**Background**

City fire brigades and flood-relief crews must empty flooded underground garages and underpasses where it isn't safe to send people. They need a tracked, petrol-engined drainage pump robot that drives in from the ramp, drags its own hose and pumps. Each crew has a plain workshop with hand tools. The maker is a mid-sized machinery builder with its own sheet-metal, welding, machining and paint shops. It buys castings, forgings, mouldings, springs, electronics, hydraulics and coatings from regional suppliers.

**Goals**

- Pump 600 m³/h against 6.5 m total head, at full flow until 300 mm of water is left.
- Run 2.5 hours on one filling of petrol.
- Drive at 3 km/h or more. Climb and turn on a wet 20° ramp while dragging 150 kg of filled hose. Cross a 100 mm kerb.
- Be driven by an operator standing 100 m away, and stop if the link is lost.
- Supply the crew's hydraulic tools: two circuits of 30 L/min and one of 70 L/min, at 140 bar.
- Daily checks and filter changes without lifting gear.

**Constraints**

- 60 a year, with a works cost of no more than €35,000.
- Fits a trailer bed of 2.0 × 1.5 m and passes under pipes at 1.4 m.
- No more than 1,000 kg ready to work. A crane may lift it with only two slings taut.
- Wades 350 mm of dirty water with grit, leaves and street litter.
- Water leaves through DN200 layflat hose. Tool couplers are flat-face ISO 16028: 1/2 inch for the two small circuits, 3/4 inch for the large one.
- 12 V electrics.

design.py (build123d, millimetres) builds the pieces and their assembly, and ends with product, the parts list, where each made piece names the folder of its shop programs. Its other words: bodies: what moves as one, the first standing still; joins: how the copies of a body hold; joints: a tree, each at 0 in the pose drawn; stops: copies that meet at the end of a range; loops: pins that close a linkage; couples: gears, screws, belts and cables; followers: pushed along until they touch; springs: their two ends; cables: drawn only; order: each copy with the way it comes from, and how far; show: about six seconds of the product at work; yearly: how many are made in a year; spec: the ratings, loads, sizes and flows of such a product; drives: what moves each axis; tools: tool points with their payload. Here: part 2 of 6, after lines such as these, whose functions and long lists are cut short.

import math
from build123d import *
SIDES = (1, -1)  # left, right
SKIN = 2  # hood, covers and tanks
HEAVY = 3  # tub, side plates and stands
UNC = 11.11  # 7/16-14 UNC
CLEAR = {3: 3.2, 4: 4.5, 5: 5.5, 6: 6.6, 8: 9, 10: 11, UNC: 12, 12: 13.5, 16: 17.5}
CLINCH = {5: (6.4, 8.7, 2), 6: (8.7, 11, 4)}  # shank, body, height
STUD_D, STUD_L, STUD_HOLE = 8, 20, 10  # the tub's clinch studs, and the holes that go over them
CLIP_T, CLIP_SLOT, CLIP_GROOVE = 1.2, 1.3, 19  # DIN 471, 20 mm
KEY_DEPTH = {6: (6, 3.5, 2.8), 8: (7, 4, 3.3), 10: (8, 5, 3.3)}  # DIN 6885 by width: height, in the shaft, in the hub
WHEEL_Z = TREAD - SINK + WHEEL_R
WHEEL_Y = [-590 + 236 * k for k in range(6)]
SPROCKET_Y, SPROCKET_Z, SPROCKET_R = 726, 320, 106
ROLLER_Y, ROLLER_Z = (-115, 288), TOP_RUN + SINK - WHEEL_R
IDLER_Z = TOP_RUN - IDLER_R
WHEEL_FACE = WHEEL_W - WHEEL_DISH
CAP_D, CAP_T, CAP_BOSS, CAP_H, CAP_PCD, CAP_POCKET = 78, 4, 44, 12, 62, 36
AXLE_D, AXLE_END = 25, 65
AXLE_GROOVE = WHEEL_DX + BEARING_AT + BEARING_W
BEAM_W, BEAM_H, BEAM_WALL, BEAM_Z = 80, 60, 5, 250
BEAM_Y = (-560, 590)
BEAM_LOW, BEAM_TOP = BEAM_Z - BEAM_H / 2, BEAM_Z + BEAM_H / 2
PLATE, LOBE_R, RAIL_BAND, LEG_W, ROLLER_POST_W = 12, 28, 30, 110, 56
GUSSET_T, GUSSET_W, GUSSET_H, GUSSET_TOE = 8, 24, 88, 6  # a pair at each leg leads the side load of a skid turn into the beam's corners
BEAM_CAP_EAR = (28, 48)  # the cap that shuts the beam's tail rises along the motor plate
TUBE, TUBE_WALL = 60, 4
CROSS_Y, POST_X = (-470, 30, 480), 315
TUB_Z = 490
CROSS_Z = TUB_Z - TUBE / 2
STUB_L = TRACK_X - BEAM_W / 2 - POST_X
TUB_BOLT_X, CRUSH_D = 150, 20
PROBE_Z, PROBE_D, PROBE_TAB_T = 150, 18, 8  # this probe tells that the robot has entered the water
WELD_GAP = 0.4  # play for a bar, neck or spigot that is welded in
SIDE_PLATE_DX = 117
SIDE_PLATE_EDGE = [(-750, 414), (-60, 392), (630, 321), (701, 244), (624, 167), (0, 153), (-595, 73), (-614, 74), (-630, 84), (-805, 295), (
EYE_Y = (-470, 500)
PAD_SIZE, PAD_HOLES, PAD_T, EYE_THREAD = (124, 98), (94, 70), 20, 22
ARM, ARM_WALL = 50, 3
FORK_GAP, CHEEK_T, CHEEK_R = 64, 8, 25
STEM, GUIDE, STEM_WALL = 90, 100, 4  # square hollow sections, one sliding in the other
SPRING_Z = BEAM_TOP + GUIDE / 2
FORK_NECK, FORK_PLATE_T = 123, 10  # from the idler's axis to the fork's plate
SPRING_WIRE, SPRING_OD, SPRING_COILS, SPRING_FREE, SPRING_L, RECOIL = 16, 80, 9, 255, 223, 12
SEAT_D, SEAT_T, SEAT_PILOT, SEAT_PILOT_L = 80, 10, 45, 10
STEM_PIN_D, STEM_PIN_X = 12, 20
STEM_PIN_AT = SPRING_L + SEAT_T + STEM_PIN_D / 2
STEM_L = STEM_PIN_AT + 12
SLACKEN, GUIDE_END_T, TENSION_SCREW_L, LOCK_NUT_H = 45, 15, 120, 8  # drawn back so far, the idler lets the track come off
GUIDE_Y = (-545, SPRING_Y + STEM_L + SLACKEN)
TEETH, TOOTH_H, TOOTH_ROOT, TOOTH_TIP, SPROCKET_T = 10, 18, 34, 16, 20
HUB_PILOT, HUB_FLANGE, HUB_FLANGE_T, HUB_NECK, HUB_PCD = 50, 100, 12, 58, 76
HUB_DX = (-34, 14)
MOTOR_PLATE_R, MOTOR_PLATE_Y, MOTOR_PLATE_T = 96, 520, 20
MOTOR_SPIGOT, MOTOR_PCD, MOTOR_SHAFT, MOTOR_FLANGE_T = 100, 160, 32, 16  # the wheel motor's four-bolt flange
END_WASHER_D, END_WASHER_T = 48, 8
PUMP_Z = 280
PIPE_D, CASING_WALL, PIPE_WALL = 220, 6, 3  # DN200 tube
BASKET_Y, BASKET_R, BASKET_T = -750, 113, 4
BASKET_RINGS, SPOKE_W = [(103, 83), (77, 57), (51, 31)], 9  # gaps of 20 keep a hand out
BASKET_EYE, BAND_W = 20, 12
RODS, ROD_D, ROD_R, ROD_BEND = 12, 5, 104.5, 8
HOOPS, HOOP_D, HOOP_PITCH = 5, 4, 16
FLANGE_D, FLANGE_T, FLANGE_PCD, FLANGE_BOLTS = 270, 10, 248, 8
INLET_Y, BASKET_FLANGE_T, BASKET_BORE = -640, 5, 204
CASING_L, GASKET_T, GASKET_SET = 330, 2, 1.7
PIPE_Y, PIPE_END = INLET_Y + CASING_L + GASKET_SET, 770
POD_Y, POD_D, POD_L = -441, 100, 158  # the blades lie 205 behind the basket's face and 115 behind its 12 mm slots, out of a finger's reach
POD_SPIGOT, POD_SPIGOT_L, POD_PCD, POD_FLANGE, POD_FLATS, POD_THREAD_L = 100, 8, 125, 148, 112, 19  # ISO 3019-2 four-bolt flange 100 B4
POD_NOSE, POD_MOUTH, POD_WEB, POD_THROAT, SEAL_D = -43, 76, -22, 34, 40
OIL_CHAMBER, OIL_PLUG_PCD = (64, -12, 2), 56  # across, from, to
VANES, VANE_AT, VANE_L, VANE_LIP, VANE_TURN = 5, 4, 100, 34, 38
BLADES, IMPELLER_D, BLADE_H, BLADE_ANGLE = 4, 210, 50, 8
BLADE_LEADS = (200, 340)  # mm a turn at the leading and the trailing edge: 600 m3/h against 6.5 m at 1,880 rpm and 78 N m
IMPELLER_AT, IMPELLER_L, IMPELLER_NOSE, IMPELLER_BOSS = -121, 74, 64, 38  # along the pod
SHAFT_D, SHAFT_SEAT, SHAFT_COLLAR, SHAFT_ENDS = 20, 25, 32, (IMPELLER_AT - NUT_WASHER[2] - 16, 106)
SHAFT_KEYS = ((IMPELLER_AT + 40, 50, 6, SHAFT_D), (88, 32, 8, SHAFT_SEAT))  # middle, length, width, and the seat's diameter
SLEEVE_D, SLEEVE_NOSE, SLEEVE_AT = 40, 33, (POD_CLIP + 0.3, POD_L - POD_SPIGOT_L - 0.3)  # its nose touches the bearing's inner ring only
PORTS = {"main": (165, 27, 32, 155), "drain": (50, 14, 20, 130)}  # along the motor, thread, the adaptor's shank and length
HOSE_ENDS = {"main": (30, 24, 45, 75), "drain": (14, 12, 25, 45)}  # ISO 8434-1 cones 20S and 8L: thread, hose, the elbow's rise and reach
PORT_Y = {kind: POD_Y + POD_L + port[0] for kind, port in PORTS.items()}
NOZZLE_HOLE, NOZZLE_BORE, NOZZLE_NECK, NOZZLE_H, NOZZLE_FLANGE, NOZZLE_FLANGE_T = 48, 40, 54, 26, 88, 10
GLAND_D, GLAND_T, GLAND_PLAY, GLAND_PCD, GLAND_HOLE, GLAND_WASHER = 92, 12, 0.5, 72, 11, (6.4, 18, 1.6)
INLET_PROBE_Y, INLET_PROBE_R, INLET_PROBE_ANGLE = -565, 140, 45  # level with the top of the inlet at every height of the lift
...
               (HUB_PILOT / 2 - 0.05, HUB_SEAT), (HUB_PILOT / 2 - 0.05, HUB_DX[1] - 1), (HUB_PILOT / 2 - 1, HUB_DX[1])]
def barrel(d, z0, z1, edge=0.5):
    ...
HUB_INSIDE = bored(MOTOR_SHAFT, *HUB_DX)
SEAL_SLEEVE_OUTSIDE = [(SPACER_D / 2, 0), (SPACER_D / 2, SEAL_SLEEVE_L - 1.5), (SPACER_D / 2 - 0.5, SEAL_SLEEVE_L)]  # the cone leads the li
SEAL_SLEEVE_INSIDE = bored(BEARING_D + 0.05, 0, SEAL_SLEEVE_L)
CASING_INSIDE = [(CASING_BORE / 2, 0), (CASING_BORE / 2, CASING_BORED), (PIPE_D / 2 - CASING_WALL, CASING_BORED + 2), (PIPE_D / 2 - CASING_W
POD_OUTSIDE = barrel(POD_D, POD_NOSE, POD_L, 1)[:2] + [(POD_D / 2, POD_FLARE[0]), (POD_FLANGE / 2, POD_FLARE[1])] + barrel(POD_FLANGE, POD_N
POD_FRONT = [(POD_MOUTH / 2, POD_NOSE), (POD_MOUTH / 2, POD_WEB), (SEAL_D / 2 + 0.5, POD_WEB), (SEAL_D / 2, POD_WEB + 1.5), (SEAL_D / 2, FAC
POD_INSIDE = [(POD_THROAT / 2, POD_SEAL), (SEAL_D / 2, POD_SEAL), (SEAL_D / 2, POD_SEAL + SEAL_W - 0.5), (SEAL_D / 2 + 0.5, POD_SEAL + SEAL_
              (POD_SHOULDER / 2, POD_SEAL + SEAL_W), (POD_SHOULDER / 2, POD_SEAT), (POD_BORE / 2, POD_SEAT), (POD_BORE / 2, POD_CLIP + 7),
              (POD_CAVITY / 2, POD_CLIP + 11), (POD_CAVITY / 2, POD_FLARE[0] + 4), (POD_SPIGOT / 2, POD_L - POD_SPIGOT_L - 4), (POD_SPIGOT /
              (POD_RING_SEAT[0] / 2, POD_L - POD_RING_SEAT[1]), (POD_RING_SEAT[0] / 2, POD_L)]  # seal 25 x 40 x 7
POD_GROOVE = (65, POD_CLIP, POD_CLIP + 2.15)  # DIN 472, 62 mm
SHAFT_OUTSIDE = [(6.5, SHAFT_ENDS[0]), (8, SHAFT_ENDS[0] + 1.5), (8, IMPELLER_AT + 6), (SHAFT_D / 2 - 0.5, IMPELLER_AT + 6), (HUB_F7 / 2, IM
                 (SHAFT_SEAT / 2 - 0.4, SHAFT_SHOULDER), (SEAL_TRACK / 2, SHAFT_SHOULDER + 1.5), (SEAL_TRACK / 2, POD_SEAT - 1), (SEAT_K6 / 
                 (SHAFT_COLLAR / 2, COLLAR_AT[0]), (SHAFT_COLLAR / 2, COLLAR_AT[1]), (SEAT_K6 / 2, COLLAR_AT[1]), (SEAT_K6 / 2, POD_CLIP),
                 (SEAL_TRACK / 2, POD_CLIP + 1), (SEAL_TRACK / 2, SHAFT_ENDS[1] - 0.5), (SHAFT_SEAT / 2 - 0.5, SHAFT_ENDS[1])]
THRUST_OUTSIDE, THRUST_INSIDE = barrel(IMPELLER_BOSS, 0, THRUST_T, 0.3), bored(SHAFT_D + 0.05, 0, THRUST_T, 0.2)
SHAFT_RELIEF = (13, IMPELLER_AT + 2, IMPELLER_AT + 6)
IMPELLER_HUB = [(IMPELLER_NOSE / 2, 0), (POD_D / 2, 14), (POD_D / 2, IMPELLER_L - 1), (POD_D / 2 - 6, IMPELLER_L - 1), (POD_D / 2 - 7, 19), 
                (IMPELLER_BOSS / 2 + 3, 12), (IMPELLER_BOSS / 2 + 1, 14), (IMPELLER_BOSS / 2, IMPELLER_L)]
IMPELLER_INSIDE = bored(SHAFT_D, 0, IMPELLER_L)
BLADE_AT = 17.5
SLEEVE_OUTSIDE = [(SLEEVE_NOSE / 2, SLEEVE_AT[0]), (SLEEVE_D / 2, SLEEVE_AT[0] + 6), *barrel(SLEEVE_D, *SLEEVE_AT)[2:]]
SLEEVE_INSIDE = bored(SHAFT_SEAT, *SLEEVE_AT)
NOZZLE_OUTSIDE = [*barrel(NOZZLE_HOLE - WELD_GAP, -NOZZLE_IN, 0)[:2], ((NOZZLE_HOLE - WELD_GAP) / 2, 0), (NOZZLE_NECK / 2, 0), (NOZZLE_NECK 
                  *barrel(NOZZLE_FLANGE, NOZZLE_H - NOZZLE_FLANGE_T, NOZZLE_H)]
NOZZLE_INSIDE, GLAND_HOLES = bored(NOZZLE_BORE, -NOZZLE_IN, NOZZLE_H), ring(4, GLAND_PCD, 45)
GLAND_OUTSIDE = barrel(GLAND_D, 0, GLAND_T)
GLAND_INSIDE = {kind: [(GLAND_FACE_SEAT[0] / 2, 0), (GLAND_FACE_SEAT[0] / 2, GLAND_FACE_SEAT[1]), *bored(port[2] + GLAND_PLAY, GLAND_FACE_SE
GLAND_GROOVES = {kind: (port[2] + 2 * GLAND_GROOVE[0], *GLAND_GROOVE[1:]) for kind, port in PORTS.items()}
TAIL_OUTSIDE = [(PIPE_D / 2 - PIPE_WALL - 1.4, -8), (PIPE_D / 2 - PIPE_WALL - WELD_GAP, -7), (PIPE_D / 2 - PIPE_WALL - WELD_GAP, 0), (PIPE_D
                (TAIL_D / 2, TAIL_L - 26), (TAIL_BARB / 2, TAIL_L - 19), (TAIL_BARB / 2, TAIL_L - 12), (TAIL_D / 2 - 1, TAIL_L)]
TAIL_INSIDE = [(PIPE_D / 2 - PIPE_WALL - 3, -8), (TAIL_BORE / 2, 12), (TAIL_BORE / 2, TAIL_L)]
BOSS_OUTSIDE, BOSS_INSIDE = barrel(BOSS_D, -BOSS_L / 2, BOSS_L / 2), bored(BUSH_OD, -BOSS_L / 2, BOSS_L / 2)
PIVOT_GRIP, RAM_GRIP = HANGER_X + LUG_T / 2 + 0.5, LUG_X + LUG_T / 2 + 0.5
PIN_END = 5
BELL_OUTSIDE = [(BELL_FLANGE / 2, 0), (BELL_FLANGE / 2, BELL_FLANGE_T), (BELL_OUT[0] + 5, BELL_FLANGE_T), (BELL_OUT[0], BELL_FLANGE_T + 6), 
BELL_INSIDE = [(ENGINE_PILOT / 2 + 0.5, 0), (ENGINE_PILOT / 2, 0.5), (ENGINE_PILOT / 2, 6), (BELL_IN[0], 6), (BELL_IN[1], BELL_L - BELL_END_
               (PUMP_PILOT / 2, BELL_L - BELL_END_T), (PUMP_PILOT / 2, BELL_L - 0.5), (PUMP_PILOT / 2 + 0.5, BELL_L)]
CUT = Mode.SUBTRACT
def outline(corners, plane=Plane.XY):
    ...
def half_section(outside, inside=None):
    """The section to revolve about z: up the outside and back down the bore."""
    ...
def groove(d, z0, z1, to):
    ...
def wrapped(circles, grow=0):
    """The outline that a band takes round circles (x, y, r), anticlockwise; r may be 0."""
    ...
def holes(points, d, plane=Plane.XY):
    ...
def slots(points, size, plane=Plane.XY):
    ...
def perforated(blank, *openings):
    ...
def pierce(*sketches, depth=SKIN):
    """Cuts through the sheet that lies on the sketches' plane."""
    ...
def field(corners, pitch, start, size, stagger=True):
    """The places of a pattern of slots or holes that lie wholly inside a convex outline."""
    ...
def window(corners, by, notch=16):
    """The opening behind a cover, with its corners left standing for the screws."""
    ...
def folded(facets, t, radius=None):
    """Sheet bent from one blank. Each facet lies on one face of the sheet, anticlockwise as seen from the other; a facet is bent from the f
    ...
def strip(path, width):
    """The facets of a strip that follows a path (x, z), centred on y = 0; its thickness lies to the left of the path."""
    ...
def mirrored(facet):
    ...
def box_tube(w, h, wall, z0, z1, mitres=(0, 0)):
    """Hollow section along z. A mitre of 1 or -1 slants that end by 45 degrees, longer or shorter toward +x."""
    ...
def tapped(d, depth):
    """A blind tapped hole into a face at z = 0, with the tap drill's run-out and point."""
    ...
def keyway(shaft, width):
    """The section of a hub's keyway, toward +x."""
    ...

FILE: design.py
def make_frame_post():
    return box_tube(TUBE, TUBE, TUBE_WALL, 0, CROSS_Z - BEAM_Z, (-1, 1))


def make_frame_stub():
    return box_tube(TUBE, TUBE, TUBE_WALL, 0, STUB_L, (1, 0))


def make_wheel_rail():
    band = BEAM_LOW - RAIL_BAND
    with BuildPart() as rail:
        with BuildSketch():
            with Locations((BEAM_Y[0], band)):
                Rectangle(BEAM_Y[1] - BEAM_Y[0], RAIL_BAND, align=Align.MIN)
            for y in WHEEL_Y:
                root = min(max(y - LEG_W / 2, BEAM_Y[0]), BEAM_Y[1] - LEG_W)
                add(wrapped([(root, band, 0), (y, WHEEL_Z, LOBE_R), (root + LEG_W, band, 0)]))
            add(holes([(y, WHEEL_Z) for y in WHEEL_Y], AXLE_D + WELD_GAP), mode=CUT)
        extrude(amount=PLATE / 2, both=True)
    return rail.part


def make_leg_gusset():
    with BuildPart() as gusset:
        extrude(outline([(0, -GUSSET_TOE), (0, -GUSSET_H), (GUSSET_TOE, -GUSSET_H), (GUSSET_W, 0), (GUSSET_TOE, 0)]), amount=GUSSET_T / 2, both=True)
    return gusset.part


def make_beam_cap():
    corners = grid(BEAM_W, BEAM_H)
    x, top = corners[3]
    with BuildPart() as cap:
        extrude(outline([*corners[:3], (x + BEAM_CAP_EAR[0], top), (x, top + BEAM_CAP_EAR[1])]), amount=GUSSET_T / 2, both=True)
        with Locations((0, GUSSET_T + 5 - top)):
            Hole(5)  # drain
    return cap.part


def make_roller_post():
    with BuildPart() as post:
        extrude(wrapped([*[(s * ROLLER_POST_W / 2, BEAM_TOP - ROLLER_Z, 0) for s in (-1, 1)], (0, 0, LOBE_R)]), amount=PLATE / 2, both=True)
        Hole((AXLE_D + WELD_GAP) / 2)
    return post.part


def make_wheel_axle():
    with BuildPart() as axle:
        revolve(half_section(AXLE_OUTSIDE), Axis.Z)
        for s in SIDES:
            revolve(groove(CLIP_GROOVE, s * AXLE_GROOVE, s * (AXLE_GROOVE + CLIP_SLOT), AXLE_D), Axis.Z, mode=CUT)
    return axle.part


def make_seal_sleeve():
    with BuildPart() as sleeve:
        revolve(half_section(SEAL_SLEEVE_OUTSIDE, SEAL_SLEEVE_INSIDE), Axis.Z)
    return sleeve.part


def make_motor_plate():
    y, low, top = MOTOR_PLATE_Y - SPROCKET_Y, BEAM_LOW - SPROCKET_Z + 2 * BEAM_WALL, BEAM_TOP - SPROCKET_Z - 2 * BEAM_WALL
    with BuildPart() as plate:
        extrude(wrapped([(y, low, 0), (0, 0, MOTOR_PLATE_R), (y, top, 0)]), amount=MOTOR_PLATE_T / 2, both=True)
        Hole(MOTOR_SPIGOT / 2)
        with Locations(*ring(4, MOTOR_PCD, 45)):
            Hole(12 / 2)  # M12
    return plate.part


def make_eye_arm():
    return box_tube(ARM, ARM, ARM_WALL, BEAM_W / 2, SIDE_PLATE_DX - PAD_T)


def make_eye_pad():
    with BuildPart() as pad:
        with BuildSketch():
            RectangleRounded(*PAD_SIZE, 10)
        extrude(amount=-PAD_T)
        Hole(16 / 2)  # M16
        with Locations(*grid(*PAD_HOLES)):
            Hole(8 / 2)  # M8
    return pad.part


def make_side_plate():
    edge = SIDE_PLATE_EDGE
    with BuildPart() as plate:
        with BuildSketch():
            with BuildLine():
                for k in range(0, 8, 2):
                    ThreePointArc(*edge[k : k + 3])
                Line(edge[8], edge[9])
                ThreePointArc(edge[9], edge[10], edge[0])
            make_face()
            with Locations(*[(y, BEAM_Z) for y in EYE_Y]):
                Circle(CLEAR[16] / 2, mode=CUT)
                with Locations(*grid(*PAD_HOLES)):
                    Circle(CLEAR[8] / 2, mode=CUT)
        extrude(amount=HEAVY / 2, both=True)
    return plate.part


def make_probe_tab():
    top = BEAM_Z + TUBE / 2 - PROBE_Z
    with BuildPart() as tab:
        extrude(wrapped([(0, 0, 18), (18, top, 0), (-18, top, 0)]), amount=PROBE_TAB_T)
        Hole(PROBE_D / 2 + 0.25)
    return tab.part


# ---- Running gear


def make_road_wheel():
    with BuildPart() as wheel:
        revolve(half_section(WHEEL_OUTSIDE, WHEEL_INSIDE), Axis.Z)
        with Locations(*[(*p, WHEEL_FACE) for p in ring(3, CAP_PCD)]):
            add(tapped(5, 11), mode=CUT)
    return wheel.part


def make_hub_cap():
    with BuildPart() as cap:
        revolve(half_section(CAP_OUTSIDE, CAP_INSIDE), Axis.Z)
        with Locations(*ring(3, CAP_PCD)):
            Hole(CLEAR[5] / 2)
    return cap.part


def make_idler():
    with BuildPart() as idler:
        revolve(half_section(both_ends(IDLER_HALF), IDLER_INSIDE), Axis.Z)
    return idler.part


def make_idler_axle():
    with BuildPart() as axle:
        revolve(half_section(IDLER_AXLE_OUTSIDE), Axis.Z)
        with Locations(Pos(0, 0, FORK_GAP / 2), Rot(180, 0, 0) * Pos(0, 0, FORK_GAP / 2)):
            add(tapped(10, 21), mode=CUT)
    return axle.part


def make_fork_cheek():
    with BuildPart() as cheek:
        extrude(wrapped([(0, 0, CHEEK_R), *[(FORK_NECK, SPRING_Z - IDLER_Z + s * STEM / 2, 0) for s in (-1, 1)]]), amount=CHEEK_T / 2, both=True)
        Hole(CLEAR[10] / 2)
    return cheek.part


def make_fork_plate():
    with BuildPart() as plate:
        with BuildSketch():
            Rectangle(STEM + 2 * STEM_WALL, STEM)  # flush with the stem below, 5 over the beam
            Circle(5, mode=CUT)  # drain
        extrude(amount=FORK_PLATE_T)
    return plate.part


def make_fork_stem():
    with BuildPart() as stem:
        add(box_tube(STEM, STEM, STEM_WALL, 0, STEM_L))
        pierce(holes([(s * STEM_PIN_X, STEM_PIN_AT) for s in SIDES], STEM_PIN_D, Plane.XZ), depth=STEM)
    return stem.part


RECOIL_STOP_L = SPRING_L - SEAT_PILOT_L - RECOIL


def make_recoil_stop():
    with BuildPart() as stop:
        revolve(groove(SEAT_PILOT - 2 * ARM_WALL, 0, RECOIL_STOP_L, SEAT_PILOT), Axis.Z)
    return stop.part


def make_fork_guide():
    return box_tube(GUIDE, GUIDE, STEM_WALL, 0, GUIDE_Y[1] - GUIDE_Y[0])


def make_guide_end():
    with BuildPart() as end:
        with BuildSketch():
            RectangleRounded(GUIDE, GUIDE, 2 * STEM_WALL)
        extrude(amount=GUIDE_END_T)
        Hole(16 / 2)  # M16
    return end.part


def make_recoil_spring():
    with BuildPart() as spring:
        revolve(groove(SPRING_OD - 2 * SPRING_WIRE, 0, SPRING_L, SPRING_OD), Axis.Z)
    return spring.part


def make_spring_seat():
    with BuildPart() as seat:
        revolve(half_section(SEAT_OUTSIDE, SEAT_INSIDE), Axis.Z)
    return seat.part


def make_sprocket():
    with BuildPart() as sprocket:
        with BuildSketch() as flat:
            Circle(SPROCKET_R)
            with PolarLocations(0, TEETH):
                Polygon((SPROCKET_R - 3, -TOOTH_ROOT / 2), (SPROCKET_R + TOOTH_H, -TOOTH_TIP / 2), (SPROCKET_R + TOOTH_H, TOOTH_TIP / 2), (SPROCKET_R - 3, TOOTH_ROOT / 2), align=None)
            fillet(flat.vertices(), 3)
            Circle(HUB_PILOT / 2, mode=CUT)
            add(holes(ring(6, HUB_PCD), CLEAR[10]), mode=CUT)
            add(holes(ring(TEETH // 2, 150), 30), mode=CUT)  # mud holes
        extrude(amount=SPROCKET_T / 2, both=True)
    return sprocket.part


def make_sprocket_hub():
    with BuildPart() as hub:
        revolve(half_section(HUB_OUTSIDE, HUB_INSIDE), Axis.Z)
        pierce(keyway(MOTOR_SHAFT, 10), depth=-HUB_DX[0])
        with Locations(*ring(6, HUB_PCD)):
            Hole(10 / 2)  # M10
    return hub.part


def make_end_washer():
    with BuildPart() as washer:
        revolve(groove(CLEAR[12], 0, END_WASHER_T, END_WASHER_D), Axis.Z)
    return washer.part


# ---- Water pump and lift


def make_basket_face():
    with BuildPart() as face:
        with BuildSketch():
            Circle(BASKET_R)
            for (outer, inner), spokes in zip(BASKET_RINGS, (6, 6, 3)):
                with BuildSketch(mode=CUT):
                    Circle(outer)
                    Circle(inner, mode=CUT)
                    with PolarLocations(outer / 2, spokes, 90):
                        Rectangle(outer + 2, SPOKE_W, mode=CUT)
            Circle(BASKET_EYE / 2, mode=CUT)
        extrude(amount=BASKET_T)
    return face.part


def make_basket_band():
    with BuildPart() as band:
        revolve(groove(2 * (BASKET_R - SKIN), 0, BAND_W, 2 * BASKET_R), Axis.Z, 359.8)
    return band.part


BASKET_ROD_L = INLET_Y - BASKET_FLANGE_T - BASKET_Y - BASKET_T - ROD_D / 2
BASKET_ROD_START = BASKET_EYE / 2 + 5
HOOP_R = ROD_R + (ROD_D + HOOP_D) / 2


def make_basket_rod():
    with BuildPart() as rod:
        with BuildLine(Plane.XZ) as path:
            FilletPolyline((BASKET_ROD_START, 0), (ROD_R, 0), (ROD_R, BASKET_ROD_L), radius=ROD_BEND)
        sweep(holes([(0, 0)], ROD_D, Plane.YZ.offset(BASKET_ROD_START)), path.line)
    return rod.part


def make_basket_hoop():
    with BuildPart() as hoop:
        Torus(HOOP_R, HOOP_D / 2)
    return hoop.part


FLANGE_HOLES, CLEAN_OUT_HOLES = ring(FLANGE_BOLTS, FLANGE_PCD, 180 / FLANGE_BOLTS), ring(6, CLEAN_OUT_PCD)


def round_flange(bore, t, hole, outside=FLANGE_D, bolts=FLANGE_HOLES):
    with BuildPart() as flange:
        with BuildSketch():
            Circle(outside / 2)
            if bore:
                Circle(bore / 2, mode=CUT)
            add(holes(bolts, hole), mode=CUT)
        extrude(amount=t)
    return flange.part


def make_basket_flange():
    return round_flange(BASKET_BORE, BASKET_FLANGE_T, CLEAR[8])


def make_casing_flange():
    return round_flange(PIPE_D + WELD_GAP, FLANGE_T, 8)  # M8


def make_pipe_flange():
    return round_flange(PIPE_D + WELD_GAP, FLANGE_T, CLEAR[8])


def make_pump_gasket():
    return round_flange(PIPE_D - 2 * PIPE_WALL, GASKET_T, CLEAR[8])


def make_pump_casing():
    with BuildPart() as casing:
        revolve(half_section([(PIPE_D / 2, 0), (PIPE_D / 2, CASING_L)], CASING_INSIDE), Axis.Z)
    return casing.part


def make_inlet_tab():
    with BuildPart() as tab:
        extrude(wrapped([(0, 0, PROBE_D), *[(PIPE_D / 2 - INLET_PROBE_R, s * 12, 0) for s in SIDES]]), amount=PROBE_TAB_T)
        Hole(PROBE_D / 2 + 0.25)
    return tab.part


PIPE_PORTS = [("main", 1), ("main", -1), ("drain", 1)]  # and on which side


def make_discharge_pipe():
    with BuildPart() as pipe:
        revolve(groove(PIPE_D - 2 * PIPE_WALL, 0, PIPE_END - PIPE_Y, PIPE_D), Axis.Z)
        for kind, side in PIPE_PORTS:
            pierce(holes([(0, PORT_Y[kind] - PIPE_Y)], NOZZLE_HOLE, Plane.YZ.offset(side * PIPE_D / 2)), depth=PIPE_D / 4)
    return pipe.part


def make_pipe_socket():
    with BuildPart() as nozzle:
        revolve(half_section(NOZZLE_OUTSIDE, NOZZLE_INSIDE), Axis.Z)
        extrude(holes(GLAND_HOLES, 6, Plane.XY.offset(NOZZLE_H)), amount=-NOZZLE_FLANGE_T, mode=CUT)  # M6
    return nozzle.part


def gland_plate(kind):
    with BuildPart() as gland:
        revolve(half_section(GLAND_OUTSIDE, GLAND_INSIDE[kind]), Axis.Z)
        revolve(groove(*GLAND_GROOVES[kind], PORTS[kind][2]), Axis.Z, mode=CUT)
        with Locations(*GLAND_HOLES):
            Hole(GLAND_HOLE / 2)
    return gland.part


def make_hose_gland():
    return gland_plate("main")


def make_leak_gland():
    return gland_plate("drain")


def make_hose_tail():
    with BuildPart() as tail:
        revolve(half_section(TAIL_OUTSIDE, TAIL_INSIDE), Axis.Z)
    return tail.part


def make_bearing_pod():
    with BuildPart() as pod:
        revolve(half_section(POD_OUTSIDE, POD_FRONT + POD_INSIDE), Axis.Z)
        for recess in (POD_GROOVE, OIL_CHAMBER):
            revolve(groove(*recess, POD_THROAT - 2), Axis.Z, mode=CUT)
        extrude(holes(ring(2, OIL_PLUG_PCD, 90), 8, Plane.XY.offset(POD_WEB)), amount=OIL_CHAMBER[1] - POD_WEB, mode=CUT)  # M8
        extrude(outline(grid(POD_FLATS, POD_FLATS)), amount=2 * POD_L, both=True, mode=Mode.INTERSECT)
        with Locations(*[(*p, POD_L) for p in ring(4, POD_PCD, 45)]):
            add(tapped(10, POD_THREAD_L), mode=CUT)
    return pod.part


def make_guide_vane():
    root, tip, y = POD_D / 2, (PIPE_D - WELD_GAP) / 2 - CASING_WALL, -HEAVY / 2
    back, aside = [VANE_LIP * c for c in turn(VANE_TURN)]
    blade = [(root, y, 0), (root, y, VANE_L), (tip, y, VANE_L), (tip, y, 0)]
    lip = [(root, y, 0), (tip, y, 0), (tip - 3, y + aside, -back), (root, y + aside, -back)]
    return folded([blade, lip], HEAVY)


def sector(start, end, inner, outer):
    with BuildSketch() as flat:
        Circle(outer)
        Circle(inner, mode=CUT)
        Polygon((0, 0), *[tuple(3 * outer * c for c in turn(a)) for a in (start, (start + end) / 2, end)], align=None, mode=Mode.INTERSECT)
    return flat.sketch.face()


def twist(z):
    """How far a blade has turned at a height over its leading edge, in degrees."""
    first, last = [360 / lead for lead in BLADE_LEADS]
    return z * (first + (last - first) * z / (2 * BLADE_H))


def wound(start, end, inner, outer, lap=0):
    """A sector screwed along the impeller as the blades are, and cut off square at their edges. Its angles hold at the leading edge."""
    corners = [(inner - 12, start), (2 * outer, start), (2 * outer, end), (inner - 12, end)]
    sections = [Wire.make_polygon([(*[r * c for c in turn(a + twist(z - BLADE_AT))], z) for r, a in corners]) for z in [IMPELLER_L * k / 12 for k in range(13)]]
    return Solid.make_loft(sections) & Solid.extrude(sector(-lap, twist(BLADE_H) + lap, inner, outer), (0, 0, IMPELLER_L + 2)).translate((0, 0, -1))


def impeller_blade(stock=0):
    return wound(-BLADE_ANGLE / 2, BLADE_ANGLE / 2, POD_D / 2 - 3, IMPELLER_D / 2 + stock)


def make_impeller():
    blade = impeller_blade()
    with BuildPart() as impeller:
        revolve(half_section(IMPELLER_HUB, IMPELLER_INSIDE), Axis.Z)
        with PolarLocations(0, BLADES):
            add(blade)
        pierce(keyway(SHAFT_D, 6), depth=IMPELLER_L)
    return impeller.part


def make_pump_shaft():
    with BuildPart() as shaft:
        revolve(half_section(SHAFT_OUTSIDE), Axis.Z)
        revolve(groove(*SHAFT_RELIEF, SHAFT_D), Axis.Z, mode=CUT)
        for z, length, width, d in SHAFT_KEYS:
            with BuildSketch(Plane.YZ.offset(d / 2 - KEY_DEPTH[width][1])):
                with Locations((0, z)):
                    SlotOverall(length, width, rotation=90)
            extrude(amount=width, mode=CUT)
    return shaft.part


def make_thrust_ring():
    with BuildPart() as thrust:
        revolve(half_section(THRUST_OUTSIDE, THRUST_INSIDE), Axis.Z)
    return thrust.part


def make_shaft_sleeve():
    with BuildPart() as sleeve:
        revolve(half_section(SLEEVE_OUTSIDE, SLEEVE_INSIDE), Axis.Z)
        pierce(keyway(SHAFT_SEAT, 8), depth=SLEEVE_AT[1])
    return sleeve.part


def make_pivot_saddle():
    with BuildPart() as saddle:
        with BuildSketch():
            with Locations((0, PIVOT_Z - BOSS_D / 2 - PUMP_Z)):
                Rectangle(SADDLE_W, 50, align=(Align.CENTER, Align.MAX))
            Circle(PIPE_D / 2, mode=CUT)
        extrude(amount=SADDLE_T / 2, both=True)
    return saddle.part


def make_pivot_boss():
    with BuildPart() as boss:
        revolve(half_section(BOSS_OUTSIDE, BOSS_INSIDE), Axis.Z)
    return boss.part


def make_pivot_hanger():
    y, low, top = CROSS_Y[2] - TUBE / 2 - PIVOT_Y, TUB_Z - TUBE - PIVOT_Z + 2 * TUBE_WALL, TUB_Z - PIVOT_Z - 2 * TUBE_WALL
    with BuildPart() as hanger:
        extrude(wrapped([(0, 0, LUG_R), (y, 0, 0), (y, top, 0), (0, low + 10, LUG_R)]), amount=LUG_T / 2, both=True)
        Hole(PIN_HOLE / 2)
    return hanger.part


def make_ram_lug():
    foot = PUMP_Z + math.sqrt((PIPE_D / 2) ** 2 - (LUG_X - LUG_T / 2) ** 2) - RAM_LOW
    rear = INLET_Y + CASING_L - FLANGE_T - RAM_Y  # it butts on the casing's flange, which spreads the load round the wall
    with BuildPart() as lug:
        extrude(wrapped([(-50, foot, 0), (rear, foot, 0), (rear, PUMP_Z + FLANGE_D / 2 - RAM_LOW, 0), (0, 0, LUG_R)]), amount=LUG_T / 2, both=True)
        Hole(PIN_HOLE / 2)
    return lug.part


def make_ram_gallows():
    front, foot = CROSS_Y[0] + TUBE / 2 - RAM_Y, TUB_Z - TUBE + TUBE_WALL - RAM_TOP
    with BuildPart() as gallows:
        with BuildSketch() as flat:
            Polygon((front, foot), (front + GALLOWS_W, foot), (front + GALLOWS_W, -LUG_R), (0, -LUG_R), (0, LUG_R), (front, LUG_R), align=None)
            fillet(flat.vertices().sort_by_distance((front + GALLOWS_W, -LUG_R))[0], 6)
            fillet(flat.vertices().sort_by_distance((front, LUG_R))[0], LUG_R)
            Circle(LUG_R)
            Circle(PIN_HOLE / 2, mode=CUT)
        extrude(amount=LUG_T / 2, both=True)
    return gallows.part


def clipped_pin(grip):
    with BuildPart() as pin:
        revolve(half_section(barrel(PIN_D, -grip - PIN_END, grip + PIN_END, 1)), Axis.Z)
        for s in SIDES:
            revolve(groove(CLIP_GROOVE, s * grip, s * (grip + CLIP_SLOT), AXLE_D), Axis.Z, mode=CUT)
    return pin.part


def make_pivot_pin():
    return clipped_pin(PIVOT_GRIP)


def make_ram_pin():
    return clipped_pin(RAM_GRIP)


def make_pump_guard():
    axis = (PUMP_Z - TUB_Z) / turn(GUARD_LEAN)[0]
    face = [(-GUARD_X, -GUARD_L), (GUARD_X, -GUARD_L), (GUARD_X, 0), (-GUARD_X, 0)]
    lip = [(s * GUARD_X, GUARD_Y - reach, TUB_Z) for s, reach in ((-1, 0), (1, 0), (1, GUARD_LIP[0]), (0, GUARD_LIP[1]), (-1, GUARD_LIP[0]))]
    top, bottom, rear = on(GUARD, GUARD_X), on(GUARD, GUARD_X, -GUARD_L), Vector(GUARD_X, GUARD_Y + GUARD_CHEEK, TUB_Z)
    cheek = [top, bottom, bottom + Vector(0, 20, 0), rear]
    flange = [top, rear, rear + Vector(GUARD_FLANGE, -10, 0), top + Vector(GUARD_FLANGE, 60, 0)]
    places = field(inset(face, [12, 16, 14, 16]), GUARD_PITCH, (0, -22), GUARD_SLOT)
    with BuildPart() as guard:
        add(folded([[on(GUARD, *p) for p in face], lip, cheek, mirrored(cheek), flange, mirrored(flange)], HEAVY))
        with BuildSketch(GUARD) as arch:
            SlotCenterPoint((0, axis - GUARD_L), (0, axis), 2 * GUARD_ARCH)
        pierce(arch.sketch, holes(GUARD_STUDS, STUD_HOLE, Plane.XY.offset(TUB_Z)), depth=HEAVY)
        pierce(slots([(x, v) for x, v in places if math.hypot(max(abs(x) - 14, 0), max(v - axis, 0)) > GUARD_ARCH + 11], GUARD_SLOT, GUARD), depth=HEAVY)
    return guard.part


# ---- Tub

TUB_X, TUB_REAR = SIDE_X + SKIN - HEAVY, REAR_Y + SKIN - HEAVY

TUB_NOSE = [(-TUB_X, FLANK_Y), (-CHEEK[0], CHEEK[1] + 1), (0, NOSE_Y + 1), (CHEEK[0], CHEEK[1] + 1), (TUB_X, FLANK_Y)]
TUB_BOLTS = [(s * TUB_BOLT_X, y) for y in CROSS_Y for s in SIDES]


def tub_wall(a, b, low=FLOOR_Z):
    return [(*a, low), (*b, low), (*b, TUB_Z + TUB_H), (*a, TUB_Z + TUB_H)]


def make_tub():
    rear = [(TUB_X, TUB_REAR), (-TUB_X, TUB_REAR)]
    ledge = inset(TUB_NOSE, [-HEAVY] * 4 + [0])[1:4]  # the nose band stands on it
    floor = [(x, y, FLOOR_Z) for x, y in [TUB_NOSE[0], *ledge, TUB_NOSE[-1], *rear][::-1]]
    with BuildPart() as tub:
        add(folded([floor, tub_wall(TUB_NOSE[-1], rear[0]), tub_wall(*rear), tub_wall(rear[1], TUB_NOSE[0])], HEAVY))  # the rear corners are welded
        with BuildSketch(Plane.YZ):
            with Locations(*[(y, TUB_Z + TUB_H) for y in POCKET_Y]):
                RectangleRounded(POCKET_NOTCH[0], 2 * POCKET_NOTCH[1], 6)
        extrude(amount=SIDE_X + HEAVY, both=True, mode=CUT)
        with BuildSketch(Plane.XY.offset(TUB_Z)):
            with Locations((0, RAM_Y - 27)):
                RectangleRounded(2 * RAM_PORT_X + 10, 122, 10)  # for the lift cylinder and its gallows
            add(holes(TUB_BOLTS, CLEAR[10]))
            add(holes(FLOOR_STUDS + GUARD_STUDS, STUD_D))
            add(holes([*HOSE_HOLES, PROBE_HOLE], HOSE_HOLE_D))
            add(holes(TANK_DRAINS, TANK_DRAIN_HOLE))
            add(holes([DRAIN_COCK], 20.5))
            for kind, points in UNIONS.items():
                add(holes(points, HOSE_ENDS[kind][0] + 0.5))
        extrude(amount=HEAVY, mode=CUT)
    return tub.part


def make_tub_nose():
    return folded([tub_wall(a, b) for a, b in zip(TUB_NOSE, TUB_NOSE[1:])], HEAVY)


def make_screw_pocket():
    """Open toward +z, where two tabs lie on the tub's wall; the hood's screw goes up through its wall at +y."""
    w, h, deep = POCKET_SIZE
    back = grid(w, h)
    walls = [[(*a, -deep), (*b, -deep), (*b, 0), (*a, 0)] for a, b in zip(back, back[1:] + back[:1])]
    tabs = [[(s * x, s * y, 0) for x, y in ((w / 2, -h / 2), (w / 2, h / 2), (w / 2 + POCKET_TAB, h / 2), (w / 2 + POCKET_TAB, -h / 2))] for s in SIDES]
    with BuildPart() as pocket:
        add(folded([[(*p, -deep) for p in back[::-1]], *walls, *tabs], SKIN))
        pierce(holes([(0, HOOD_SCREW_X - TUB_X)], CLEAR[6], Plane.XZ.offset(-h / 2)))
    return pocket.part


def make_engine_bed():
    with BuildPart() as bed:
        add(box_tube(BED_W, BED_H, BED_WALL, 0, BED_Y[1] - BED_Y[0]))
        pierce(holes([(0, y - BED_Y[0]) for y in MOUNT_Y], CLEAR[12], Plane.XZ.offset(BED_H / 2)), depth=BED_WALL)
    return bed.part


def make_mount_pad():
    with BuildPart() as pad:
        with BuildSketch():
            RectangleRounded(*MOUNT_PAD, 5)
        extrude(amount=MOUNT_PAD_T)
        Hole(10 / 2)  # M10
    return pad.part


def firewall(ways):
    rim, (front, _, rear) = TUB_Z + TUB_H - 5, WALL_TOP
    with BuildPart() as wall:
        with BuildSketch():
            Polygon((BULKHEAD_TOE, FLOOR_Z), (TUB_REAR - 4, FLOOR_Z), (TUB_REAR, FLOOR_Z + 4), (TUB_REAR, rim), (rear[0], rim + 5), rear, front, align=None)
            Polygon(*window(WALL_COVER, FRAME_LIP - 8), align=None, mode=CUT)
            add(holes(inset(WALL_COVER, SCREW_INSET) + BULKHEAD_SCREWS, CLINCH[5][0]), mode=CUT)
            add(holes(ways, WALL_HOLE_D), mode=CUT)
        extrude(amount=SKIN / 2, both=True)
    return wall.part


def make_firewall():
    return firewall(WALL_HOLES)


def make_tank_firewall():
    return firewall(WALL_HOLES[:1])


def make_firewall_cover():
    return cover(WALL_COVER)


BULKHEAD_X, BULKHEAD = BAY_X - 5, Plane.XZ.offset(-BULKHEAD_Y - SKIN)


def make_bulkhead():
    x, fold, y, (low, high), top = BULKHEAD_X, BAY_X - SKIN, BULKHEAD_Y, BULKHEAD_FLANGE_Z, WALL_TOP[1][1]
    edge = [(x, y, top), (x, y, high), (fold, y, high), (fold, y, low), (x, y, low), (x, y, SHELF_Z)]
    flange = [(fold, y, low), (fold, y, high), (fold, y - BULKHEAD_FLANGE, high), (fold, y - BULKHEAD_FLANGE, low)]
    shelf = [(-x, y, SHELF_Z), (x, y, SHELF_Z), (x, BULKHEAD_TOE, SHELF_Z), (-x, BULKHEAD_TOE, SHELF_Z)]
    toe = [shelf[3], shelf[2], (x, BULKHEAD_TOE, FLOOR_Z + 1), (-x, BULKHEAD_TOE, FLOOR_Z + 1)]
    with BuildPart() as bulkhead:
        add(folded([edge + mirrored(edge), shelf, toe, flange, mirrored(flange)], SKIN))
        pierce(holes([(0, CRANK_Z)], FAN_HOLE, BULKHEAD), holes(BULKHEAD_HOLES, HOSE_HOLE_D, BULKHEAD))
        pierce(holes(BULKHEAD_SCREWS, CLEAR[5] + 1, Plane.YZ), depth=BAY_X)
        with BuildSketch(Plane.XZ.offset(-BULKHEAD_TOE)) as notch:
            SlotCenterPoint((0, FLOOR_Z), (0, SUCTION_Z), SUCTION_NOTCH)
        pierce(notch.sketch)
    return bulkhead.part


# ---- Hood

LAMP_LEAD_V = (LAMP_Y + LAMP_LEAD - BROW_Y) / turn(SLOPE_ANGLE)[0]
HINGE_SCREWS = {leaf: [(HINGE_Y + leaf * HINGE_HOLES[0], z + s * HINGE_HOLES[1]) for z in HINGE_Z for s in SIDES] for leaf in SIDES}
KEY_PLATE_SCREWS = inset(KEY_PLATE, 5)
PANEL_SCREWS = inset(GAUGE_PLATE, SCREW_INSET) + inset(SWITCH_PLATE, SCREW_INSET)


def make_hood_top():
    slope = [CHIN, JAW, BROW, RIDGE, *mirrored([JAW, BROW, RIDGE])]
    with BuildPart() as top:
        add(folded([slope, [RIDGE, TAIL, other(TAIL), other(RIDGE)]], SKIN))
        pierce(holes([(0, STACK.Y)], STACK_HOLE, ROOF), holes(COWL_SCREWS, CLEAR[6], ROOF), outline(inset(GRILLE, -SEAM), SLOPE))
        pierce(holes([(s * LAMP_X, LAMP_LEAD_V) for s in SIDES], 2 * LEAD_HOLE, SLOPE))
    return top.part


def flank(side):
    foot = [REAR_FOOT, FLANK_FOOT, FLANK_FOOT + Vector(-HOOD_FOOT, 10, 0), REAR_FOOT + Vector(-HOOD_FOOT, -10, 0)]
    facets = [[FLANK_FOOT, REAR_FOOT, REAR_CREASE, BROW], [BROW, REAR_CREASE, TAIL, RIDGE], foot]
    with BuildPart() as sheet:
        add(folded(facets if side > 0 else [mirrored(f) for f in facets], SKIN))
        pierce(outline(inset(HATCH, -SEAM), SHOULDER if side > 0 else turned_over(SHOULDER)))
        pierce(holes([(side * HOOD_SCREW_X, y) for y in POCKET_Y], CLINCH[6][0], Plane.XY.offset(HOOD_Z)))
    return sheet.part


def make_left_flank():
    with BuildPart() as sheet:
        add(flank(1))
        pierce(outline(inset(DOOR, -SEAM), SIDE), *[outline(window(plate, [7, 7, 7 + SCALLOP, 7], 22), SIDE) for plate in (GAUGE_PLATE, SWITCH_PLATE)])
        pierce(holes(PANEL_SCREWS + VISOR_SCREWS + HINGE_SCREWS[1], CLINCH[5][0], SIDE))
    return sheet.part


def make_right_flank():
    with BuildPart() as sheet:
        add(flank(-1))
        pierce(outline(inset(COOLER_COVER, COOLER_LAP), RIGHT_SIDE), holes(inset(COOLER_COVER, SCREW_INSET), CLINCH[5][0], RIGHT_SIDE))
    return sheet.part


def make_hood_nose():
    facet = [NOSE_FOOT, CHEEK_FOOT, JAW, CHIN]
    with BuildPart() as nose:
        add(folded([facet, mirrored(facet)], SKIN))
        for plane in (NOSE, turned_over(NOSE)):
            pierce(outline(window(MESH, 18), plane), holes(inset(MESH, SCREW_INSET), CLINCH[5][0], plane))
    return nose.part


def make_right_corner():
    with BuildPart() as corner:
        extrude(outline([CORNER.to_local_coords(p) for p in (CHEEK_FOOT, FLANK_FOOT, BROW, JAW)]), amount=SKIN, dir=(0, 0, 1))
    return corner.part


def make_left_corner():
    with BuildPart() as corner:
        add(make_right_corner())
        pierce(outline(RECESS))
    return corner.part


def make_hood_back():
    half = [(p.X, p.Z) for p in (REAR_FOOT, REAR_CREASE, TAIL)]
    ways = [holes([AERIAL], PILOT_D + 0.5), holes([REAR_LEAD], 2 * LEAD_HOLE)]  # aerial and lamp lead
    with BuildPart() as back:
        extrude(perforated(outline([*half, *[(-x, z) for x, z in half[::-1]]]), holes(inset(REAR_COVER, SCREW_INSET), CLINCH[5][0]), *ways), amount=SKIN)
        pierce(outline(window(REAR_COVER, [-30, *[FRAME_LIP] * 4])))  # open down to the tub's rim, so the hood comes down past the tail pipe
    return back.part


def make_coupler_recess():
    """Three walls are folded up; the fourth, between the acute corners, is welded on."""
    walls = [[(*a, 0), (*b, 0), (*b, RECESS_DEPTH), (*a, RECESS_DEPTH)] for a, b in zip(RECESS, RECESS[1:] + RECESS[:1]) if a != RECESS[1]]
    with BuildPart() as recess:
        add(folded([[(*p, 0) for p in RECESS[::-1]], *walls], SKIN))
        pierce(outline(inset(RECESS, RECESS_RIM)))
    return recess.part


def make_recess_wall():
    with BuildPart() as wall:
        with BuildSketch():
            Rectangle(math.dist(*RECESS[1:3]), RECESS_DEPTH + SKIN, align=Align.MIN)
        extrude(amount=SKIN)
    return wall.part


COUPLER_STUDS = inset(RECESS, COUPLER_STUD_INSET)


def make_coupler_plate():
    with BuildPart() as plate:
        with BuildSketch() as flat:
            Polygon(*inset(RECESS, -COUPLER_PLATE_LAP), align=None)
            fillet(flat.vertices(), COUPLER_STUD_INSET + COUPLER_PLATE_LAP)
            for size, points in COUPLERS.items():
                add(holes(points, COUPLER_SIZE[size][0] + 0.5), mode=CUT)
            add(holes(COUPLER_STUDS, COUPLER_STUD_HOLE), mode=CUT)
            add(holes(TETHER_SCREWS, 3), mode=CUT)  # M3
        extrude(amount=-HEAVY)
    return plate.part


def backing_frame(cover):
    with BuildPart() as frame:
        with BuildSketch():
            Polygon(*inset(cover, -FRAME_LAP), align=None)
            Polygon(*window(cover, FRAME_LIP - 8), align=None, mode=CUT)
            add(holes(inset(cover, SCREW_INSET), CLINCH[5][0]), mode=CUT)
        extrude(amount=SKIN)
    return frame.part


def make_grille_frame():
    return backing_frame(GRILLE)


def make_hatch_frame():
    return backing_frame(HATCH)


def cover(corners, *openings):
    with BuildPart() as plate:
        with BuildSketch(mode=Mode.PRIVATE) as flat:
            Polygon(*corners, align=None)
            fillet(flat.vertices(), 3)
        extrude(perforated(flat.sketch, holes(inset(corners, SCREW_INSET), CLEAR[5]), *openings), amount=SKIN)
    return plate.part


def make_grille():
    return cover(GRILLE, slots(field(inset(GRILLE, [20, 9, 20, 9]), GRILLE_PITCH, (GRILLE_PITCH[0] / 2, GRILLE_ROW), GRILLE_SLOT), GRILLE_SLOT))


def make_nose_mesh():
    return cover(MESH, holes(field(window(MESH, 10, 16), MESH_PITCH, (177, 24), (MESH_HOLE, MESH_HOLE)), MESH_HOLE))


def make_rear_cover():
    pipe = (TAIL_PIPE_X, CRANK_Z + SILENCER[1])
    vents = [p for (x0, x1), (z0, z1) in REAR_VENTS for p in field([(x0, z0), (x1, z0), (x1, z1), (x0, z1)], REAR_PITCH, (0, pipe[1]), VENT_SLOT)]
    return cover(REAR_COVER, slots([p for p in vents if math.dist(p, pipe) > TAIL_PIPE_HOLE / 2 + VENT_SLOT[0] / 2 + 4], VENT_SLOT), holes([pipe], TAIL_PIPE_HOLE))


DUCT = inset(inset(COOLER_COVER, COOLER_LAP), DUCT_PLAY)


def make_cooler_cover():
    return cover(COOLER_COVER, slots(field(inset(DUCT, DUCT_W), COOLER_PITCH, COOLER_AT[1:], VENT_SLOT), VENT_SLOT))


def make_service_hatch():
    return cover(HATCH)


def make_filler_hatch():
    return cover(HATCH, holes([FILLER], NECK_HOLE))


def panel_plate(corners, *openings):
    (rear, top), (front, _) = corners[2:]
    with BuildPart() as plate:
        add(cover(corners, *openings))
        pierce(outline([(front + EAR, top), (front + EAR + SCALLOP, top - SCALLOP), (rear - EAR - SCALLOP, top - SCALLOP), (rear - EAR, top)]))
    return plate.part


def make_gauge_plate():
    return panel_plate(GAUGE_PLATE, holes([OIL_GAUGE, HEAT_GAUGE], METER_D + 0.5), holes(GAUGE_SCREWS, CLEAR[3] + 0.3))


def make_switch_plate():
    return panel_plate(SWITCH_PLATE, holes([HOUR_METER], HOUR_D + 0.5), holes([*SELECTORS, KEY_SWITCH, STOP_BUTTON], CONTROL_D + 0.5),
                       holes([*PILOT_LAMPS, OIL_LAMP], PILOT_D + 0.5), holes(KEY_PLATE_SCREWS, CLEAR[3] + 0.3))


def make_key_plate():
    with BuildPart() as plate:
        with BuildSketch() as flat:
            Polygon(*KEY_PLATE, align=None)
            fillet(flat.vertices(), 3)
            for points, d in (([KEY_SWITCH], CONTROL_D + 0.5), ([OIL_LAMP], PILOT_D + 0.5), (KEY_PLATE_SCREWS, CLEAR[3])):
                add(holes(points, d), mode=CUT)
        extrude(amount=1)
    return plate.part


def make_visor():
    (y0, y1), (z0, z1), (low, high, peak), w = VISOR_Y, VISOR_Z, VISOR_DEEP, VISOR_STRIP
    face = 2 * SKIN
    frame = [(y0, z0), (y0, z1), (y1, z1), (y1, z0), (y1 - w, z0), (y1 - w, z1 - w), (y0 + w, z1 - w), (y0 + w, z0)]
    front = [(y0, z1, face), (y0, z0, face), (y0, z0, low), (y0, z1, high)]
    top = [(y1, z1, face), (y0, z1, face), (y0, z1, high), ((y0 + y1) / 2, z1, peak), (y1, z1, high)]
    rear = [(y1, z0, face), (y1, z1, face), (y1, z1, high), (y1, z0, low)]
    with BuildPart() as visor:
        add(folded([[(*p, face) for p in frame], front, top, rear], SKIN))
        pierce(holes(VISOR_SCREWS, CLEAR[5]), depth=face)
    return visor.part


def make_door():
    with BuildPart() as door:
        with BuildSketch() as flat:
            Polygon(*DOOR, align=None)
            fillet(flat.vertices(), 3)
            add(holes([LATCH], LATCH_HOLE + 0.5), mode=CUT)
            add(holes(HINGE_SCREWS[-1], CLINCH[5][0]), mode=CUT)
        extrude(amount=SKIN)
    return door.part


def make_door_stop():
    with BuildPart() as stop:
        with BuildSketch():
            RectangleRounded(2 * FRAME_LAP, DOOR[2][1] - DOOR[1][1] + FRAME_LAP, 3)
        extrude(amount=SKIN)
    return stop.part


def make_cowl():
    front, rear = [Vector(COWL_X, y, COWL_Z) for y in COWL_Y]
    foot, roof = ROOF.offset(2 * SKIN), ROOF.offset(SKIN)
    front_low, rear_low = meet(COWL_FRONT, COWL_SIDE, foot), meet(COWL_REAR, COWL_SIDE, foot)
    side = [rear, front, front_low, rear_low]
    flange = [rear_low, front_low, front_low + Vector(-COWL_FOOT, 0, 0) + ROOF.y_dir * 25, rear_low + Vector(-COWL_FOOT, 0, 0) - ROOF.y_dir * 25]
    ends = [[front, other(front), other(front_low), front_low], [other(rear), rear, rear_low, other(rear_low)]]
    face = [tuple(COWL_SIDE.to_local_coords(p))[:2] for p in side]
    vents = field(inset(face, [8, 8, 13, 8]), COWL_PITCH, (118, -14), COWL_SLOT, stagger=False)
    with BuildPart() as cowl:
        add(folded([[front, rear, other(rear), other(front)], side, mirrored(side), *ends, flange, mirrored(flange)], SKIN))  # the corners are welded
        pierce(slots(vents, COWL_SLOT, COWL_SIDE), slots(vents, COWL_SLOT, turned_over(COWL_SIDE)))
        pierce(holes([(0, COWL_EYE_V)], COWL_EYE, COWL_FRONT), holes(COWL_SCREWS, CLINCH[6][0], roof))
    return cowl.part


def make_lamp_pedestal():
    """The lamp's screw stands at the origin; the wedge sits on the hood's slope."""
    x, front, top = PEDESTAL_W / 2, PEDESTAL_Y - LAMP_Y, -SKIN
    rear = meet(SLOPE.offset(SKIN), Plane.YZ, Plane.XY.offset(LAMP_Z + top)).Y - LAMP_Y
    low = top - (rear - front) * math.tan(math.radians(SLOPE_ANGLE))
    cheek = [(x, rear, top), (x, front, top), (x, front, low)]
    with BuildPart() as pedestal:
        add(folded([[(-x, front, top), (x, front, top), (x, rear, top), (-x, rear, top)], [(x, front, top), (-x, front, top), (-x, front, low), (x, front, low)], cheek, mirrored(cheek)], SKIN))
        pierce(holes([(0, 0)], CLINCH[6][0]), holes([(0, LAMP_LEAD)], LEAD_HOLE))
    return pedestal.part


def make_rear_pedestal():
    x, wall, top = PEDESTAL_W / 2, REAR_LAMP_Y - REAR_Y - SKIN, -SKIN
    tip = wall - REAR_PEDESTAL_L
    cheek = [(x, wall, top), (x, tip, top), (x, tip, top - 14), (x, wall, top - REAR_PEDESTAL_L)]
    with BuildPart() as pedestal:
        add(folded([[(-x, tip, top), (x, tip, top), (x, wall, top), (-x, wall, top)], cheek, mirrored(cheek)], SKIN))
        pierce(holes([(0, 0)], CLINCH[6][0]), holes([(0, LAMP_LEAD)], LEAD_HOLE))
    return pedestal.part


# ---- Engine fittings, tanks and stands


def make_engine_plate():
    with BuildPart() as plate:
        with BuildSketch():
            with Locations((0, sum(MOUNT_Y) / 2)):
                RectangleRounded(2 * BED_X + BED_W, MOUNT_Y[1] - MOUNT_Y[0] + BED_W, BED_W / 2)
            with Locations((0, ENGINE_Y - 125)):
                RectangleRounded(150, 200, 30, mode=CUT)
            with Locations((0, MOUNT_Y[0] + 15)):
                RectangleRounded(320, 160, 30, mode=CUT)
            add(holes([(s * BED_X, y) for s in SIDES for y in MOUNT_Y] + [(x, ENGINE_Y + y) for x, y in ENGINE_FEET], CLEAR[10]), mode=CUT)
        extrude(amount=ENGINE_PLATE_T)
    return plate.part


def make_bell_housing():
    with BuildPart() as bell:
        revolve(half_section(BELL_OUTSIDE, BELL_INSIDE), Axis.Z)
        pierce(holes(ring(4, ENGINE_PCD, 45), CLEAR[UNC]), depth=BELL_FLANGE_T)
        extrude(holes(ring(2, PUMP_HOLES), 10, Plane.XY.offset(BELL_L)), amount=-BELL_END_T - 4, mode=CUT)  # M10
    return bell.part


def make_heat_shield():
    """Three facets over the silencer, whose axis is y."""
    side = SHIELD_RISE * math.tan(math.radians(22.5))
    path = [(-SHIELD_RISE, side), (-side, SHIELD_RISE), (side, SHIELD_RISE), (SHIELD_RISE, side)]
    with BuildPart() as shield:
        add(folded(strip(path, SHIELD_L), 1, 2))
        pierce(holes([(y, x) for x, y in SHIELD_SCREWS], CLEAR[6], Plane.XY.offset(SHIELD_RISE)))
        for angle in (-45, 45):
            pierce(slots([(0, 24 * k) for k in range(-7, 8)], (40, 9), Plane.XY.rotated((0, angle, 0)).offset(SHIELD_RISE)))
    return shield.part


def tank_section(size):
    x, top = size[0] / 2, size[2]
    return [(-x, top), (-x, 0), (x, 0), (x, top)]


def tank_shell(path, width, *ports):
    with BuildPart() as shell:
        add(folded(strip(path, width), SKIN))
        pierce(*ports)
    return shell.part


def tank_side(size, *ports):
    with BuildPart() as side:
        with BuildSketch() as flat:
            Rectangle(size[0], size[2], align=(Align.CENTER, Align.MIN))
            fillet(flat.vertices().group_by(Axis.Y)[0], 2 * SKIN)
            for port in ports:
                add(port, mode=CUT)
        extrude(amount=SKIN / 2, both=True)
    return side.part


def tank_lid(size, *ports):
    with BuildPart() as lid:
        with BuildSketch():
            Rectangle(size[0], size[1] + 2 * SKIN)
            for port in ports:
                add(port, mode=CUT)
        extrude(amount=HEAVY)
    return lid.part


def socket_holes(points, thread, plane=Plane.XY):
    return holes(points, SOCKETS[thread][1] - 4, plane)


def make_oil_tank_shell():
    x, y = TANK_DRAINS[0]
    return tank_shell([*tank_section(OIL_TANK)[:2], (OIL_SEAM_X, 0)], OIL_TANK[1], socket_holes([(x, y - OIL_TANK_Y)], 20))


def make_oil_tank_side():
    return tank_shell([(OIL_SEAM_X, 0), *tank_section(OIL_TANK)[2:]], OIL_TANK[1])


def make_oil_tank_front():
    with BuildSketch() as mouth:
        with Locations((OIL_NECK_AT[0], OIL_NECK_AT[1] - FLOOR_Z)):
            SlotOverall(*OIL_NECK_HOLE, rotation=90)
    return tank_side(OIL_TANK, socket_holes([*[(x, DRAIN_Z - FLOOR_Z) for x in DRAIN_X], (SIGHT_X, OIL_LEVEL - FLOOR_Z)], 20), mouth.sketch)


def make_oil_neck():
    """Its axis meets the tank's wall at z = 0, and its longer side is toward +x."""
    with BuildPart() as neck:
        revolve(groove(OIL_NECK_D - 2 * HEAVY, -OIL_NECK_D, OIL_NECK_L, OIL_NECK_D), Axis.Z)
        split(bisect_by=Plane.XY.rotated((0, 90 - SLOPE_ANGLE, 0)))
    return neck.part


def make_oil_tank_rear():
    return tank_side(OIL_TANK, socket_holes([(0, SUCTION_Z - FLOOR_Z)], 42))


def make_oil_tank_lid():
    return tank_lid(OIL_TANK, socket_holes([OIL_LID["filter"]], 42), socket_holes([OIL_LID["sensor"]], 20), holes([CLEAN_OUT], CLEAN_OUT_BORE))


def make_tank_ring():
    return round_flange(CLEAN_OUT_BORE, CLEAN_OUT_T, 6, CLEAN_OUT_D, CLEAN_OUT_HOLES)  # M6


def make_tank_gasket():
    return round_flange(CLEAN_OUT_BORE, GASKET_T, CLEAR[6], CLEAN_OUT_D, CLEAN_OUT_HOLES)


def make_tank_cover():
    return round_flange(0, HEAVY, CLEAR[6], CLEAN_OUT_D, CLEAN_OUT_HOLES)


def make_oil_baffle():
    with BuildPart() as baffle:
        with BuildSketch() as flat:
            Rectangle(OIL_TANK[1], 0.7 * OIL_TANK[2], align=(Align.CENTER, Align.MIN))
            chamfer(flat.vertices().group_by(Axis.Y)[0], 45)  # the oil passes at the lower corners
        extrude(amount=SKIN)
    return baffle.part


def make_fuel_tank_shell():
    x, y = TANK_DRAINS[1]
    return tank_shell(tank_section(FUEL_TANK), FUEL_TANK[1], socket_holes([(y - FUEL_TANK_AT[1], FUEL_TANK_AT[0] - x)], 20))


def make_fuel_tank_side():
    return tank_side(FUEL_TANK)


def make_fuel_tank_lid():
    return tank_lid(FUEL_TANK, socket_holes([(FUEL_SENDER, 0)], 42), holes([(NECK_KNEE.Y - FUEL_TANK_AT[1], FUEL_TANK_AT[0] - NECK_KNEE.X)], NECK_D + WELD_GAP))


NECK_FOOT = NECK_KNEE.Z - FUEL_LID_Z + 10


def make_filler_neck():
    with BuildPart() as neck:
        with BuildLine() as path:
            FilletPolyline((0, 0, -NECK_FOOT), (0, 0, 0), NECK_MOUTH - NECK_KNEE, radius=NECK_BEND)
        with BuildSketch(Plane.XY.offset(-NECK_FOOT)):
            Circle(NECK_D / 2)
            Circle(NECK_D / 2 - SKIN, mode=CUT)
        sweep(path=path.line)
    return neck.part


def make_tank_foot():
    with BuildPart() as foot:
        add(folded(strip([(0, FOOT_W), (0, 0), (FOOT_L, 0)], FOOT_W), HEAVY))
        pierce(holes([(FOOT_HOLE, 0)], STUD_HOLE), depth=HEAVY)
    return foot.part
